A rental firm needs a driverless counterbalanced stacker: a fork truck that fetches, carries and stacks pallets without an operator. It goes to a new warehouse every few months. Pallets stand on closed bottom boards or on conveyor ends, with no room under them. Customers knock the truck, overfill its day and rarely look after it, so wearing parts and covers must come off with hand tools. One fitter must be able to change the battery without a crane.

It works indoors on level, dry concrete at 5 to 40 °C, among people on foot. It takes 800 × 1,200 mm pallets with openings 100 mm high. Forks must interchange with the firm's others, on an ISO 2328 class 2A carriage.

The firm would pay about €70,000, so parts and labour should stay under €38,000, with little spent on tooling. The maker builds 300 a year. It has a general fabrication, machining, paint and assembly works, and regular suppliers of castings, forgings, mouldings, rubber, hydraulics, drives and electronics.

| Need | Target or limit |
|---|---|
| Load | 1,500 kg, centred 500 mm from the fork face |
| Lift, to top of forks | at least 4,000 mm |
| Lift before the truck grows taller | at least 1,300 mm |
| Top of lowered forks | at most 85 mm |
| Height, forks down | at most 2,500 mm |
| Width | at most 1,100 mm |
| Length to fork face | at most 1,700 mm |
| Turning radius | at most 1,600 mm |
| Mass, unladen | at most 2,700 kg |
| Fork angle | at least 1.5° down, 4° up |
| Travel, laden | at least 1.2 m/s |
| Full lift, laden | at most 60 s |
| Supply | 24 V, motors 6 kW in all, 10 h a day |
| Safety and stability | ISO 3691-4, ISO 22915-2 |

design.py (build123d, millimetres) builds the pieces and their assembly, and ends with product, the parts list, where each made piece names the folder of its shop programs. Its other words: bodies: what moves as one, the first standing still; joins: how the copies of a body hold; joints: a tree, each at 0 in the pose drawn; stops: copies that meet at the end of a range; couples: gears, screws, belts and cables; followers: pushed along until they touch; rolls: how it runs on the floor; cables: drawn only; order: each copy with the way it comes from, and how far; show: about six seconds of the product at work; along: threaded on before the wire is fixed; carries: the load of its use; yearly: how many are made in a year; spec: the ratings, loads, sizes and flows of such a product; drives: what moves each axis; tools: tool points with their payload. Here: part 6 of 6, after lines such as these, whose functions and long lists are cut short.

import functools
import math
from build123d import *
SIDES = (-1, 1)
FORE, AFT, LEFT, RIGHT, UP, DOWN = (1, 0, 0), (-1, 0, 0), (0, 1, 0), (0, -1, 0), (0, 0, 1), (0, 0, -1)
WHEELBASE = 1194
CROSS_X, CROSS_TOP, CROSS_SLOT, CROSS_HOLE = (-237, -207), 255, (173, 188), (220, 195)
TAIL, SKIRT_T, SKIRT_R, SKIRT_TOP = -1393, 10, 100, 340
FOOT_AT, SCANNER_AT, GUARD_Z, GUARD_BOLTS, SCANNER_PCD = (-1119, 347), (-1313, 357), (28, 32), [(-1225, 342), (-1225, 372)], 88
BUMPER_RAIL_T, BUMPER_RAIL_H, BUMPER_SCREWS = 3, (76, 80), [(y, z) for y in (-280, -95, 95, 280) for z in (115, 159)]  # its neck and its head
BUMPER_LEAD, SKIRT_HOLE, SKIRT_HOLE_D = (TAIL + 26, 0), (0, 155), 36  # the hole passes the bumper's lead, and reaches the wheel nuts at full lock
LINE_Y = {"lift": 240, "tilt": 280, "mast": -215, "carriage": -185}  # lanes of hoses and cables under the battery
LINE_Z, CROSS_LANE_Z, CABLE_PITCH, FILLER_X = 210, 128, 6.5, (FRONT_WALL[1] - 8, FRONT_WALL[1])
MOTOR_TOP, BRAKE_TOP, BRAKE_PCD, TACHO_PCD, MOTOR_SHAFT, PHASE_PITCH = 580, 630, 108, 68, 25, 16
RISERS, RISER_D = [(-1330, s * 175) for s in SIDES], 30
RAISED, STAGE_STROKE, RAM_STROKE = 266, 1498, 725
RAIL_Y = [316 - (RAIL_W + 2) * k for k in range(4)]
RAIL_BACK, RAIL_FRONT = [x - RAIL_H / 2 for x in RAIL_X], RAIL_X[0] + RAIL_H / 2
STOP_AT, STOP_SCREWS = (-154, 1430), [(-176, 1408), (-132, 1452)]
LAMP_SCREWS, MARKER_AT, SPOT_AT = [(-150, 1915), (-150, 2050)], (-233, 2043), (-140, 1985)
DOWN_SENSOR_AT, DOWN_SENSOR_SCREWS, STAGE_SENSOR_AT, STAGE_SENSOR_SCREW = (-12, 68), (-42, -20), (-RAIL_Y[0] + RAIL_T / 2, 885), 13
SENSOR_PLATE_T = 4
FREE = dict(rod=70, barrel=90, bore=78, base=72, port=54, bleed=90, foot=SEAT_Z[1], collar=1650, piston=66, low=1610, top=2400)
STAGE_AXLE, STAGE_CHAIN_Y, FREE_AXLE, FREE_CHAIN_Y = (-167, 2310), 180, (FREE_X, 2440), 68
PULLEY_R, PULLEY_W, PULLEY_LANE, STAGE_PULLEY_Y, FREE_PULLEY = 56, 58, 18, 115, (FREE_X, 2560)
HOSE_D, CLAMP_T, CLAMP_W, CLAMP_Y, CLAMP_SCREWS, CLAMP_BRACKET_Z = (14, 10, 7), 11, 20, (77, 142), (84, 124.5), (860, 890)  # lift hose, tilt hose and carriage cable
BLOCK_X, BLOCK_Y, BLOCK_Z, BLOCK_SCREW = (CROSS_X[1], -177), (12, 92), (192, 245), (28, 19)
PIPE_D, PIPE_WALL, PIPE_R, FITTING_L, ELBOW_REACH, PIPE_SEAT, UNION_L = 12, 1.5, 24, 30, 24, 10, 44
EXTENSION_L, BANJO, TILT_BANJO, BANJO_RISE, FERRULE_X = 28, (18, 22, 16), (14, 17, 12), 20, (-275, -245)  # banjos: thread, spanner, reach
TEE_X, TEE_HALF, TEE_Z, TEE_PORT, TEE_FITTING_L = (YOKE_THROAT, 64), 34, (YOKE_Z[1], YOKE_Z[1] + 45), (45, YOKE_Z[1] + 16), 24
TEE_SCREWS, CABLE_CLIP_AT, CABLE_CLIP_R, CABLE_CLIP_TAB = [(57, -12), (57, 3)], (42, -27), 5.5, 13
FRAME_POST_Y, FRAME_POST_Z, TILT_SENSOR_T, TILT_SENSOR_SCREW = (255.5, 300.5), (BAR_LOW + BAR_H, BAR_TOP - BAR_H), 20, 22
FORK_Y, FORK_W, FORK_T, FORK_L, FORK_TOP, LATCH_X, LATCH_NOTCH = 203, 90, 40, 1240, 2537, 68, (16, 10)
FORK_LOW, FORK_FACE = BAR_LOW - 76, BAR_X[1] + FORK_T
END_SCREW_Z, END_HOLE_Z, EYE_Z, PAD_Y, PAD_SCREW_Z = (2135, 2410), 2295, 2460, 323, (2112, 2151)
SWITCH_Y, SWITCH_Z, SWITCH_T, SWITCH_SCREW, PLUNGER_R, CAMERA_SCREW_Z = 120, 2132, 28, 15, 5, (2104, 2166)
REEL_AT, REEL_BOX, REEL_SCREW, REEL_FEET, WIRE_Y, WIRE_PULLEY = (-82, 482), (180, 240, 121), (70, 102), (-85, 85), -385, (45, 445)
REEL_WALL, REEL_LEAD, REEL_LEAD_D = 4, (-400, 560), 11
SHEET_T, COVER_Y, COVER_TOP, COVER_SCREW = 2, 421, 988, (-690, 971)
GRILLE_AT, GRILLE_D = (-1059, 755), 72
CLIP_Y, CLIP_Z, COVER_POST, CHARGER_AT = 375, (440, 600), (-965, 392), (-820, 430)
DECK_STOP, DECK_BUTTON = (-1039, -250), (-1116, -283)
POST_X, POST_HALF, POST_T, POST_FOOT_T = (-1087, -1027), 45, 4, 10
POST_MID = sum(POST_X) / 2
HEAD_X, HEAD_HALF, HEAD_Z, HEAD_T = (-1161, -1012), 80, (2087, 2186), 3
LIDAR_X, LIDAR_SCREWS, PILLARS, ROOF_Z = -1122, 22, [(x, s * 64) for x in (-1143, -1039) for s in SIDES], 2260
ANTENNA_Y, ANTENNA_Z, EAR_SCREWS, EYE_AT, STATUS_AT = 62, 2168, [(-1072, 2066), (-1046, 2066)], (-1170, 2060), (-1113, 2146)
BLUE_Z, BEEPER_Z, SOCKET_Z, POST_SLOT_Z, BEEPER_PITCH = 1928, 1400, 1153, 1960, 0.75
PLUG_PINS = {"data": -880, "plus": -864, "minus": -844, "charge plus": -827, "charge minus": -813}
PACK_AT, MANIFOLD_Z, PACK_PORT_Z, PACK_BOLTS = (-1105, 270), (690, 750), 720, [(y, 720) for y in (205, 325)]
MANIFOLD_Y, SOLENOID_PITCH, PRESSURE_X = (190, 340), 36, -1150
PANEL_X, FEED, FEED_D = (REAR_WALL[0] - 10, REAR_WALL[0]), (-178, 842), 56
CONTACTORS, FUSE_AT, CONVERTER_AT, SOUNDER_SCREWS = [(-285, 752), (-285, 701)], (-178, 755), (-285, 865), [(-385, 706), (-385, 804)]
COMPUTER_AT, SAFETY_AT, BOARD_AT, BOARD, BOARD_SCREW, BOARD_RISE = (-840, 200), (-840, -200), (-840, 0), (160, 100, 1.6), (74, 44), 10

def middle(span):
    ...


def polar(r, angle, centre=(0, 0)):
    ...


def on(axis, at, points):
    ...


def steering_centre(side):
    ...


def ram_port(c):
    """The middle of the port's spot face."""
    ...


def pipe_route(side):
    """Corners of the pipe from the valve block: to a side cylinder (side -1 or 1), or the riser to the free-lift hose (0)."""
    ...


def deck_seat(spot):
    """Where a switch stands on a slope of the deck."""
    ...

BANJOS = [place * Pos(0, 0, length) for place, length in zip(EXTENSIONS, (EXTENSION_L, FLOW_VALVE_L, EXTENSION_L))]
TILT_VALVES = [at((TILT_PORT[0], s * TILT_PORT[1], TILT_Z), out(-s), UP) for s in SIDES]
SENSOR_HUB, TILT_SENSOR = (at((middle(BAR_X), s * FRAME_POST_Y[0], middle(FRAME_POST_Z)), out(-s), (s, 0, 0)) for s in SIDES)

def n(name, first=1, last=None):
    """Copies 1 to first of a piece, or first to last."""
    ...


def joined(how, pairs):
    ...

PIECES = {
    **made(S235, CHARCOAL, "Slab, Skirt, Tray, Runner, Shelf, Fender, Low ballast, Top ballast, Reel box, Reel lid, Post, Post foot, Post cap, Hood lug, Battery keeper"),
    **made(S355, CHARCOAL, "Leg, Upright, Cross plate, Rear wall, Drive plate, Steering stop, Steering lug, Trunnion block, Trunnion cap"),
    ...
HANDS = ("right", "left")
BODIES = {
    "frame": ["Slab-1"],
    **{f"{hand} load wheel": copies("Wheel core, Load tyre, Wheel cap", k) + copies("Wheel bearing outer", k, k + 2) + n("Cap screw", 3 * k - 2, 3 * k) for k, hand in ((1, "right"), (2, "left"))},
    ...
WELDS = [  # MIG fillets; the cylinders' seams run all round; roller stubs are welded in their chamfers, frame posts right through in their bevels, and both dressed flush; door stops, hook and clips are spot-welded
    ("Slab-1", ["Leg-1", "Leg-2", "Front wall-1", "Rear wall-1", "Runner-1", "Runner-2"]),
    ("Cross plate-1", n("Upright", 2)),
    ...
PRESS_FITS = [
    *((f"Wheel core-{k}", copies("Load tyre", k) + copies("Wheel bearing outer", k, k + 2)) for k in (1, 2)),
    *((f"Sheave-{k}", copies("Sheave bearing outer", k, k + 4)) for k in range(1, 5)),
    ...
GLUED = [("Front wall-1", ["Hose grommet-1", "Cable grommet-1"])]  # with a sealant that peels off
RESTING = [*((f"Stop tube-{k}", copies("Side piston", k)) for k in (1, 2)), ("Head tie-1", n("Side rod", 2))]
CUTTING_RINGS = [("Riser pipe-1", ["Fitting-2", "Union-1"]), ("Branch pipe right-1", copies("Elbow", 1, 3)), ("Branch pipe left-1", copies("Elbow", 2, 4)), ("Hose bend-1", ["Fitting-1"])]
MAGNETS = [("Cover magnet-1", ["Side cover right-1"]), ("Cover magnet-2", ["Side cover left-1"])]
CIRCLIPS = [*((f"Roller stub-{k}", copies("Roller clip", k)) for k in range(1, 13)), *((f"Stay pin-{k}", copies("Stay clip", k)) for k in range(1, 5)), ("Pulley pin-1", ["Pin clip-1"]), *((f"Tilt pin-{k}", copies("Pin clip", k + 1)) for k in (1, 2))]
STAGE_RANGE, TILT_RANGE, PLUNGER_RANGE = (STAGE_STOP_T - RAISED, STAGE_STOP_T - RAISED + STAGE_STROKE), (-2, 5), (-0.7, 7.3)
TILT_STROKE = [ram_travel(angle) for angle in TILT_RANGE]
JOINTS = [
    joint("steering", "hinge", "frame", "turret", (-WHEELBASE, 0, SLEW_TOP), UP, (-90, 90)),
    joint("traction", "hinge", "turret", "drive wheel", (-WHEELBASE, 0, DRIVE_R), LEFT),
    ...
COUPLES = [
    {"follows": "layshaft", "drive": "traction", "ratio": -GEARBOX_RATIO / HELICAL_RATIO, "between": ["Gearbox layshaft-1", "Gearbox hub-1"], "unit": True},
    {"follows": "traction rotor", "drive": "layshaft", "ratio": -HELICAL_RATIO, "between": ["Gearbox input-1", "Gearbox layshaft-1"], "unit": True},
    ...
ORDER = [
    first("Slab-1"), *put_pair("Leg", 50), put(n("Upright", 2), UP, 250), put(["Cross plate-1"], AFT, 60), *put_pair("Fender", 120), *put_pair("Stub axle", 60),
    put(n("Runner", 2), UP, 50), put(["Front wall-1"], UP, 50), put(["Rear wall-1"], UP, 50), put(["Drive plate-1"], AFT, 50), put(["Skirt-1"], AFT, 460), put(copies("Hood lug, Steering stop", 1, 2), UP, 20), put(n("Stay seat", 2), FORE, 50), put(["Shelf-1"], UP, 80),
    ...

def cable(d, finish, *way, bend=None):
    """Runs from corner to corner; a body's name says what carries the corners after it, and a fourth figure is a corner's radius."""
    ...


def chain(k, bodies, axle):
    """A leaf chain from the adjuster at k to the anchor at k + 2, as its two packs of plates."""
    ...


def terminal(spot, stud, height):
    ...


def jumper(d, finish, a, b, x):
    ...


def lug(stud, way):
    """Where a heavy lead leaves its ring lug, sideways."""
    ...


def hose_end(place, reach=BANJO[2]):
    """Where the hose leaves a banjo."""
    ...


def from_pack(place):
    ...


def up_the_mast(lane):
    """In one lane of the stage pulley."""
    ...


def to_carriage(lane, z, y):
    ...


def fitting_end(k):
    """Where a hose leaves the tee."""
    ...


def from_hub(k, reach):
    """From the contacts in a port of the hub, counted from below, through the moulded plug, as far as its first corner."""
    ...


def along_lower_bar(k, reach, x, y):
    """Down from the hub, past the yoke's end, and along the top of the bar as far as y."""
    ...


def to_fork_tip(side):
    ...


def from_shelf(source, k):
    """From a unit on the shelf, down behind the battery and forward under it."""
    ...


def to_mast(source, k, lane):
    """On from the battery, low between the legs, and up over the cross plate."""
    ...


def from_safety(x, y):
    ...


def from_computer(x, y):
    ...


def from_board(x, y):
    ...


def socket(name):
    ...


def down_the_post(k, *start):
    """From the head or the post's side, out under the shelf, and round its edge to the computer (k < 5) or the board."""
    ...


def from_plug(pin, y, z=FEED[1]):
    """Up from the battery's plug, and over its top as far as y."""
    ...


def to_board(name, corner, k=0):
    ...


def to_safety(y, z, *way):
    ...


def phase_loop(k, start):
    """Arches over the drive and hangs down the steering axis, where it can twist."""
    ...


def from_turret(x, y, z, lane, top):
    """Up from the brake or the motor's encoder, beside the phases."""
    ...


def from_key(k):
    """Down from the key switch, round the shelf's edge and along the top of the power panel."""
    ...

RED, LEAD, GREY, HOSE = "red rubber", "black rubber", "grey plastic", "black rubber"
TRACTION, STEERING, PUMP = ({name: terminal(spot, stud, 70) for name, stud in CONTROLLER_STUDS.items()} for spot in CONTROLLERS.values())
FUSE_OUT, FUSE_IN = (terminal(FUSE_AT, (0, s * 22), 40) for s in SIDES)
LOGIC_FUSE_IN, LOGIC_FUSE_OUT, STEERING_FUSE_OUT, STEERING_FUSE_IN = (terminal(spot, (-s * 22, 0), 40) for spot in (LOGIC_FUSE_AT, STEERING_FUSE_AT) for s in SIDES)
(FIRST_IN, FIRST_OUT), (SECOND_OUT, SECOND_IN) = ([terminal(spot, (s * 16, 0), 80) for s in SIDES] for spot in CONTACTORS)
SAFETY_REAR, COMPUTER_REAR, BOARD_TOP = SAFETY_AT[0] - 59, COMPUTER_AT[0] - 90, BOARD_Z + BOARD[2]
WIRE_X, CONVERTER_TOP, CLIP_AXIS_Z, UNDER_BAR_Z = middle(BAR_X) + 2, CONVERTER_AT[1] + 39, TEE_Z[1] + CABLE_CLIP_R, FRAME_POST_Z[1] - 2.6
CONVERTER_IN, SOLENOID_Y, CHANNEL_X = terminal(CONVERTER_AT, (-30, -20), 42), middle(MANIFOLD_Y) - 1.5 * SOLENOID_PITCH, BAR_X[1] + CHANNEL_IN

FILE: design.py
# Rails: traction 24 V, 346 A (536 for seconds) from the battery on 95 mm2, through a fuse of 355 A and two contactors of 400 A in series, and on to the controllers on 50 mm2;
# logic 24 V, 12 A from the converter, behind a fuse of 20 A and the key switch; 5 V, 0.1 A on the interface board. The key also feeds the controllers' key inputs, which precharge them.
# Traction motor (130 A, peak 320): traction controller, by three leads of 35 mm2 that loop over the steering axis. Steering motor (26 A) with its encoder: steering controller,
# behind a fuse of 50 A. Pump motor (190 A): pump controller, by two leads of 50 mm2. The three controllers and the battery's protection board hang on the computer's CAN line.
# Safety controller, inputs: both scanners, bumper, three stop buttons, reset button, angle encoder, motor encoder (whose second output goes to the traction controller), height encoder,
# down sensor, stage sensor (through the height encoder's cable), pressure sensor and both contactors' mirror contacts. Outputs: one for each contactor's coil, one for the brake,
# and two force-guided contacts in the valves' supply. A stop cuts all drives twice over, drops the brake and shuts the valves; a welded contactor bars the reset.
# It stops the lift above 110% of the rated load, and the lowering when the pressure or the forks' speed says that they have landed and the chains would go slack.
# By Ethernet it gives the computer fork height, steering angle, load and the scanners' fields.
# Interface board: the four valves, sounder, beeper, blue spot, status lamp and marker lamps. Computer: lidar, cameras, antennas, service socket, and, by one cable for supply and Ethernet, the fork frame's hub for tip sensors,
# tilt sensor, pallet switches and pallet camera. The charging plate goes through the plug to the battery's own protection board, which keeps it dead off the charger.
CABLES = [
    *(strand for k in (0, 1) for strand in chain(k, ("frame", "middle stage", "inner stage"), STAGE_AXLE)),
    *(strand for k in (4, 5) for strand in chain(k, ("inner stage", "crosshead", "carriage"), FREE_AXLE)),
    cable(1.2, "steel", (REEL_AT[0] + 35, WIRE_Y, WIRE_PULLEY[1] - 19), (WIRE_X, WIRE_Y, WIRE_PULLEY[1] - 19, 19), "forks", (WIRE_X, WIRE_Y, EYE_Z - 6)),

    # Hoses to SAE 100R18, thermoplastic mast hose for 210 bar: DN8 bends to R45, DN5 to R25. Their swaged ends are left undrawn
    # Supply to the valve block, riser to the free-lift cylinder, tilt line to the tee and on to both rams
    cable(HOSE_D[0], HOSE, *from_pack(BANJOS[0]), (-440, 200, CROSS_LANE_Z), (-360, middle(BLOCK_Y), CROSS_LANE_Z), (FERRULE_X[0], middle(BLOCK_Y), CROSS_LANE_Z), bend=PULLEY_R),
    cable(HOSE_D[0], HOSE, (*pipe_route(0)[-1][:2], pipe_route(0)[-1][2] + UNION_L - 2 * PIPE_SEAT), (*pipe_route(0)[-1][:2], 470), *up_the_mast(-1)[0],
          (*up_the_mast(-1)[1], ram_port(FREE).Z + up_the_mast(-1)[1][1] * math.tan(math.radians(BANJO_RISE))), hose_end(BANJOS[2]), bend=PULLEY_R),
    cable(HOSE_D[1], HOSE, *from_pack(BANJOS[1]), (-490, LINE_Y["tilt"], 105), (-330, STAGE_PULLEY_Y, 105), (-255, STAGE_PULLEY_Y, 105), (-255, STAGE_PULLEY_Y, 280), (STAGE_AXLE[0] - PULLEY_R, STAGE_PULLEY_Y, 380),
          *to_carriage(0, 819, PULLEY_LANE), (*fitting_end(0)[:2], fitting_end(0)[2] + 25), fitting_end(0)),
    *(cable(HOSE_D[1], HOSE, "carriage", fitting_end(k), (TEE_PORT[0], s * 140, TEE_PORT[1]), (*end[:2], TEE_PORT[1] + 25), end, bend=3 * HOSE_D[1])
      for k, s, end in zip((1, 2), SIDES, (hose_end(place, TILT_BANJO[2]) for place in TILT_VALVES))),

    # Traction rail
    cable(18, RED, *from_plug("plus", FEED[0] - 10, FEED[1] + 8), (FUSE_IN[0], FEED[0] - 10, FEED[1] + 8), lug(FUSE_IN, UP)),
    cable(18, LEAD, *from_plug("minus", FEED[0] + 10, FEED[1] + 8), (-1150, FEED[0] + 10, FEED[1] + 8), (-1150, *PUMP["minus"][1:]), PUMP["minus"]),
    cable(18, RED, lug(FUSE_OUT, RIGHT), (FIRST_IN[0], -225, 743), lug(FIRST_IN, LEFT)),
    cable(18, RED, lug(FIRST_OUT, DOWN), lug(SECOND_IN, UP)),
    cable(14, RED, lug(SECOND_OUT, DOWN), (SECOND_OUT[0], -255, 665), lug(TRACTION["plus"], UP)),
    jumper(14, RED, SECOND_OUT, PUMP["plus"], -1167),
    jumper(14, LEAD, PUMP["minus"], TRACTION["minus"], -1135),
    jumper(6, RED, PUMP["plus"], STEERING_FUSE_IN, -1116),
    jumper(6, RED, STEERING_FUSE_OUT, STEERING["plus"], -1112),
    jumper(6, LEAD, PUMP["minus"], STEERING["minus"], -1120),
    *(cable(12, LEAD, *phase_loop(k, TRACTION[phase])) for k, phase in enumerate("UVW")),
    *(cable(5, LEAD, STEERING[stud], (-1112, *STEERING[stud][1:]), (-1112, y, 740), (steering_centre(-1)[0], y, 660), (steering_centre(-1)[0], y, SKIRT_TOP + 265))
      for stud, y in zip(("U", "V", "W", "signal"), (steering_centre(-1)[1] + 12 - 8 * k for k in range(4)))),
    cable(14, LEAD, PUMP["U"], (-1140, *PUMP["U"][1:]), (*polar(62.5, 240, PACK_AT), 790)),
    cable(14, LEAD, PUMP["V"], (-1190, *PUMP["V"][1:]), (-1190, 185, 810), (*polar(62.5, 225, PACK_AT), 810)),
    *(cable(10, finish, *from_plug(pin, 385), (PLUG_PINS[pin], 385, CHARGER_AT[1]), (PLUG_PINS[pin], COVER_Y + SHEET_T, CHARGER_AT[1])) for pin, finish in (("charge plus", RED), ("charge minus", LEAD))),

    # Logic rail and data
    jumper(5, RED, FUSE_OUT, LOGIC_FUSE_IN, -1080),
    cable(5, RED, *from_key(1), (-1039, -1.5, 908), (-1039, -1.5, 722), (-1080, -1.5, 722), (-1080, *LOGIC_FUSE_OUT[1:]), LOGIC_FUSE_OUT),
    cable(5, RED, *from_key(0), (-1032, 130, 921), (-1032, -150, 921), (-1080, -215, 915), (-1080, *CONVERTER_IN[1:]), CONVERTER_IN),
    jumper(5, RED, CONVERTER_IN, STEERING["signal"], -1126),
    jumper(5, LEAD, STEERING["minus"], terminal(CONVERTER_AT, (-30, 20), 42), -1118),
    cable(6, LEAD, *to_safety(-243, 957, (-1040, -310, CONVERTER_TOP), (-1040, -310, 957))),
    cable(6, LEAD, (-1036, -244, CONVERTER_TOP), (-1036, -244, 918), (-1036, -205, 940), *to_board("supply", (-1036, -205, 985))),
    cable(6, LEAD, (-1028, -238, CONVERTER_TOP), (-1028, -238, 917), (-1028, -190, 935), (-1024, -190, 988), (-993, -100, 992), (-993, 135, 992), (COMPUTER_REAR, 135, 988)),
    cable(5, GREY, (COMPUTER_REAR, 205, 955), (-1020, 170, 955), (-1109, 130, 955), (-1109, 130, 912), (-1109, PUMP["signal"][1], 912), (-1109, *PUMP["signal"][1:]), PUMP["signal"]),
    jumper(5, GREY, PUMP["signal"], STEERING["signal"], -1107),  # CAN and key input
    jumper(5, GREY, STEERING["signal"], TRACTION["signal"], -1120),
    cable(5, GREY, *from_plug("data", FEED[0], FEED[1] - 10), (-1035, FEED[0], FEED[1] - 10), (-1070, -155, 832), (-1110, -150, 832), (-1110, *STEERING["signal"][1:]), STEERING["signal"]),
    cable(5, GREY, (socket("can")[0], COMPUTER_AT[1] - 74, 980), (*socket("can")[:2], 980), socket("can")),
    cable(6, GREY, (SAFETY_AT[0] + 48, SAFETY_AT[1] + 49, 984), (SAFETY_AT[0] + 48, COMPUTER_AT[1] - 74, 984)),  # Ethernet
    cable(5, GREY, *from_turret(16, -10, BRAKE_TOP + 32, -10, 880), (14 - WHEELBASE, -200, 880), (14 - WHEELBASE, *TRACTION["signal"][1:]), TRACTION["signal"]),
    cable(7, GREY, (PACK_AT[0] - 125, SOLENOID_Y, PACK_PORT_Z), (-1260, SOLENOID_Y, PACK_PORT_Z), (-1230, 160, 976), *to_board("valves", (-1030, 112, 990))),
    cable(4, GREY, (GRILLE_AT[0], -365, GRILLE_AT[1]), (GRILLE_AT[0], -348, GRILLE_AT[1]), (-1070, -348, 975), *to_board("sounder", (-1030, -120, 975))),

    # Stop circuit: valves' supply, contactors, brake, motor encoder, bumper, pressure sensor, scanners, angle encoder and deck buttons
    cable(5, GREY, (socket("stop")[0], SAFETY_AT[1] + 49, 980), (*socket("stop")[:2], 980), socket("stop")),
    *(cable(5, GREY, *to_safety(-222 - 6 * k, 951, (x, y - 30, z), (x, y - 54, z), (x, y - 54, 930), (-1060, -275, 951))) for k, x, (y, z) in zip((0, 1), (-1076, -1083), CONTACTORS)),
    cable(5, GREY, *to_safety(-158, 957, *from_turret(22, 46, BRAKE_TOP, 10, 957), (-1140, -130, 957))),
    cable(5, GREY, *to_safety(-174, 951, *from_turret(16, 0, BRAKE_TOP + 32, 0, 951), (-1140, -140, 951))),
    cable(4, GREY, *to_safety(-178, 984, (TAIL - BUMPER_RAIL_T, *SKIRT_HOLE), (*BUMPER_LEAD, SKIRT_HOLE[1]), (*BUMPER_LEAD, 380), (-1325, -80, 700), (-1260, -150, 972), (-1100, -170, 984))),
    cable(5, GREY, *to_safety(-158, 968, (PRESSURE_X, MANIFOLD_Y[0] - 50, PACK_PORT_Z), (PRESSURE_X, 120, PACK_PORT_Z), (-1105, 120, PACK_PORT_Z), (-1100, 165, 760), (-1100, 165, 979), (-1010, 105, 979), (-1010, -110, 979))),
    *(cable(6, GREY, *to_safety(y, 962, (SCANNER_AT[0], s * (SCANNER_AT[1] - 49), 66), (*spot, 66), (*spot, 600), (-1250, spot[1], 962), (-1150, y + 40, 962))) for s, spot, y in zip(SIDES, RISERS, (-226, -178))),
    cable(6, GREY, *to_safety(-168, 980, (*steering_centre(1), SKIRT_TOP + 75), (*steering_centre(1), 600), (-1090, 165, 700), (-1090, 165, 972), (-1003, 110, 972), (-1003, -110, 972))),
    *(cable(5, GREY, *to_safety(y, z, tuple(seat.origin - seat.z_dir * body), tuple(seat.origin - seat.z_dir * (body + 20)), (-1075 if body < 40 else -1000, seat.origin.Y + 16, z))) for seat, body, y, z in ((deck_seat(DECK_STOP), 50, -233, 958), (deck_seat(DECK_BUTTON), 36, -244, 965))),

    # Post and head
    cable(6, GREY, *down_the_post(4, (LIDAR_X, 0, HEAD_Z[1]), (LIDAR_X, 0, 2120), 2120)),

    cable(5, GREY, *down_the_post(3, (EYE_AT[0] + 11.5, 0, EYE_AT[1] + 8), (-1125, 0, 2111), 2111)),
    *(cable(4, LEAD, *down_the_post(k, (HEAD_X[1] - 10, s * ANTENNA_Y, ANTENNA_Z), (-1110, s * ANTENNA_Y, ANTENNA_Z), (-1110, s * 8, z), z)) for k, s, z in ((2, -1, 2129), (0, 1, 2129))),
    cable(5, GREY, *down_the_post(1, (POST_MID, 12 - POST_HALF, SOCKET_Z), SOCKET_Z)),
    cable(4, GREY, *down_the_post(5, (STATUS_AT[0], 10 - HEAD_HALF, STATUS_AT[1]), (STATUS_AT[0], -9, 2120), 2120)),
    *(cable(4, GREY, *down_the_post(k, (POST_X[0] + length, 0, z), z)) for k, length, z in ((7, 12, BLUE_Z), (6, 8 - SHEET_T, BEEPER_Z))),

    # Mast and carriage
    *(cable(5, GREY, *to_mast(from_safety, k, (STOP_AT[0], s * 290)), (STOP_AT[0], s * 290, STOP_AT[1]), (STOP_AT[0], s * RAIL_Y[0], STOP_AT[1])) for k, s in enumerate(SIDES)),
    cable(5, GREY, *to_mast(from_safety, 2, (REEL_AT[0] - 55, -294)), (REEL_AT[0] - 55, -294, REEL_AT[1] - 75), (REEL_AT[0] - 55, WIRE_Y, REEL_AT[1] - 75), (REEL_AT[0] - 39, WIRE_Y, REEL_AT[1] - 53)),
    cable(5, GREY, (RAIL_FRONT + 12, STAGE_SENSOR_AT[0], STAGE_SENSOR_AT[1] - 23), (RAIL_FRONT + 12, STAGE_SENSOR_AT[0], REEL_LEAD[1]), (28, *REEL_LEAD), (-12, *REEL_LEAD), *on("y", REEL_LEAD[0], [polar(66, 45, REEL_AT)])),
    cable(5, GREY, *from_shelf(from_safety, 8), (-400, -CROSS_SLOT[0], LINE_Z), (-300, -CROSS_SLOT[0], 176), (-195, -CROSS_SLOT[0], 176), (-150, -120, 109), (-75, DOWN_SENSOR_AT[1], 109 + SENSOR_PLATE_T), (DOWN_SENSOR_AT[0] - 20, DOWN_SENSOR_AT[1], 109 + SENSOR_PLATE_T)),
    *(cable(4, GREY, *to_mast(from_board, k + 3, (-168, s * 294)), (-168, s * 294, 1940), (MARKER_AT[0], s * 294, 2000), (MARKER_AT[0], s * 294, MARKER_AT[1]), (MARKER_AT[0], s * (RAIL_Y[0] - 7), MARKER_AT[1])) for k, s in enumerate(SIDES)),
    *(cable(5, GREY, *to_mast(from_computer, k + 5, (-162, s * 294)), (-162, s * 294, 1920), (SPOT_AT[0], s * 288, 1955), (SPOT_AT[0], s * 288, SPOT_AT[1]), (SPOT_AT[0], s * (RAIL_Y[0] - 11), SPOT_AT[1])) for k, s in enumerate(SIDES)),
    cable(HOSE_D[2], LEAD, *to_mast(from_computer, 7, (STAGE_AXLE[0] - PULLEY_R, STAGE_PULLEY_Y + PULLEY_LANE))[:-1], (STAGE_AXLE[0] - PULLEY_R, STAGE_PULLEY_Y + PULLEY_LANE, 380), *to_carriage(1, 807, -PULLEY_LANE),
          (CABLE_CLIP_AT[0], 2, CLIP_AXIS_Z + 45), (CABLE_CLIP_AT[0], 2, CLIP_AXIS_Z), (CABLE_CLIP_AT[0], -70, CLIP_AXIS_Z), "forks", *from_hub(4, 40)[:0:-1]),
    cable(4, GREY, *along_lower_bar(0, 13, 72, -150), (90, -SWITCH_Y, 2195), (90, -SWITCH_Y, SWITCH_Z + 38)),
    cable(5, GREY, *along_lower_bar(1, 19, 63, -70), (88, -45, 2184), (90, 0, 2210), (90, 0, 2180)),
    cable(4, GREY, *along_lower_bar(2, 25, 54, 60), (84, 90, 2182), (90, SWITCH_Y, 2197), (90, SWITCH_Y, SWITCH_Z + 38)),
    cable(3.5, LEAD, *from_hub(3, 58), *to_fork_tip(-1)),
    cable(3.5, LEAD, *from_hub(5, 45), (70, -120, UNDER_BAR_Z), (70, 120, UNDER_BAR_Z), (CHANNEL_X, 135, 2300), *to_fork_tip(1)),
    cable(4, GREY, *from_hub(6, 15), (60, -155, UNDER_BAR_Z), (60, 215, UNDER_BAR_Z), *(tuple((TILT_SENSOR * Pos(0, 0, TILT_SENSOR_T + z)).position) for z in (20, 0))),
]

product = {
    "name": "Driverless counterbalanced stacker, 1500 kg",
    "yearly": 300,
    "pieces": PIECES,
    "bodies": BODIES,
    "joins": joined("weld", WELDS) + joined("press", PRESS_FITS) + joined("glue", GLUED) + joined("rests", RESTING) + joined("crimp", CUTTING_RINGS) + joined("snap", [*CIRCLIPS, ("Bumper rail-1", ["Bumper-1"])]) + joined("magnet", MAGNETS),
    "joints": JOINTS,
    "stops": [
        {"joint": "mast lift", "at": STAGE_RANGE[0], "between": ["Stage rail right-1", "Stage stop-1"]},
        {"joint": "mast lift", "at": STAGE_RANGE[1], "between": ["Stop tube-1", "Side gland-1"]},
        {"joint": "free lift", "at": -RAM_STROKE, "between": ["Free piston-1", "Free base-1"]},
        {"joint": "free lift", "at": 0, "between": ["Free piston-1", "Free gland-1"]},
    ],
    "couples": COUPLES,
    "followers": [{"joint": "fork tilt", "between": ["Thrust pad-1", "Tilt ram-1"], "toward": -1}, {"joint": "second tilt ram", "between": ["Tilt ram-2", "Thrust pad-2"], "toward": 1},  # both rams hang on one hose
                  *({"joint": f"{hand} plunger", "between": [f"Switch plunger-{k}", f"Pallet flap {hand}-1"], "toward": -1} for k, hand in enumerate(HANDS, 1))],
    "rolls": {"along": list(FORE), "wheels": [["traction", "Drive tyre-1"], ["right load wheel", "Load tyre-1"], ["left load wheel", "Load tyre-2"]], "driven_by": "traction"},
    "drives": [  # cylinders are rated at 130 bar, and peak at the relief valve's 140; laden, the free lift needs 70 bar and the mast 115, so the free lift rises first and falls last
        {"joint": "traction", "by": ["Traction stator-1", "Traction rotor-1"], "rated": 200, "peak": 500, "speed": 688, "brake": True},
        {"joint": "steering", "by": ["Steering motor-1", "Steering shaft-1"], "rated": 260, "peak": 400, "speed": 60},
        {"joint": "mast lift", "by": ["Side barrel-1", "Side piston-1"], "rated": 43200, "peak": 46500, "speed": 50, "brake": True},
        {"joint": "free lift", "by": ["Free barrel-1", "Free piston-1"], "rated": 62100, "peak": 66900, "speed": 50, "brake": True},
        {"joint": "tilt", "by": ["Tilt cylinder-1", "Tilt ram-1"], "rated": 41300, "peak": 44500, "speed": 15, "brake": True},
    ],
    # The safety controller allows full speed only drive end first and with the forks low. Laden and forks first, or with the forks above 300, it allows 0.3 m/s; above 3100, 0.1 m/s.
    # Where the scanners' fields are muted, as at the charger, it allows 0.03 m/s.
    # The computer levels the forks by the tilt sensor before it enters a pallet or lowers them to the floor.
    "tools": [{"on": "Fork-1", "at": [FORK_FACE + 500, 0, FORK_LOW + FORK_T], "payload_kg": 1500}],
    "carries": [{"on": n("Fork", 2), "newtons": 14715}],
    "cables": CABLES,
    "order": ORDER,
    "show": [
        {"move": {"mast lift": STAGE_RANGE[0]}, "seconds": 0.5},
        {"move": {"free lift": -RAM_STROKE}, "seconds": 1.1},
        {"move": {"traction": 400}, "seconds": 1.2},
        {"move": {"free lift": -RAM_STROKE + 100, "tilt": TILT_STROKE[1]}, "seconds": 0.6},
        {"move": {"traction": 0}, "seconds": 1},
        {"move": {"steering": 90}, "seconds": 0.5},
        {"move": {"steering": 0, "free lift": 0, "tilt": 0}, "seconds": 1.2},
        {"move": {"mast lift": STAGE_RANGE[1]}, "seconds": 1.4},
        {"move": {"tilt": TILT_STROKE[0]}, "seconds": 0.4},
    ],
    "spec": {"grams": 2325000, "volts": 24, "watts": 6000, "run_hours": 10, "flows": [{"of": "oil", "bar": 180, "in": [FERRULE_X[0] + 5, middle(BLOCK_Y), CROSS_LANE_Z], "out": [*pipe_route(0)[-1][:2], pipe_route(0)[-1][2] - 5], "bore": 8}]},
}
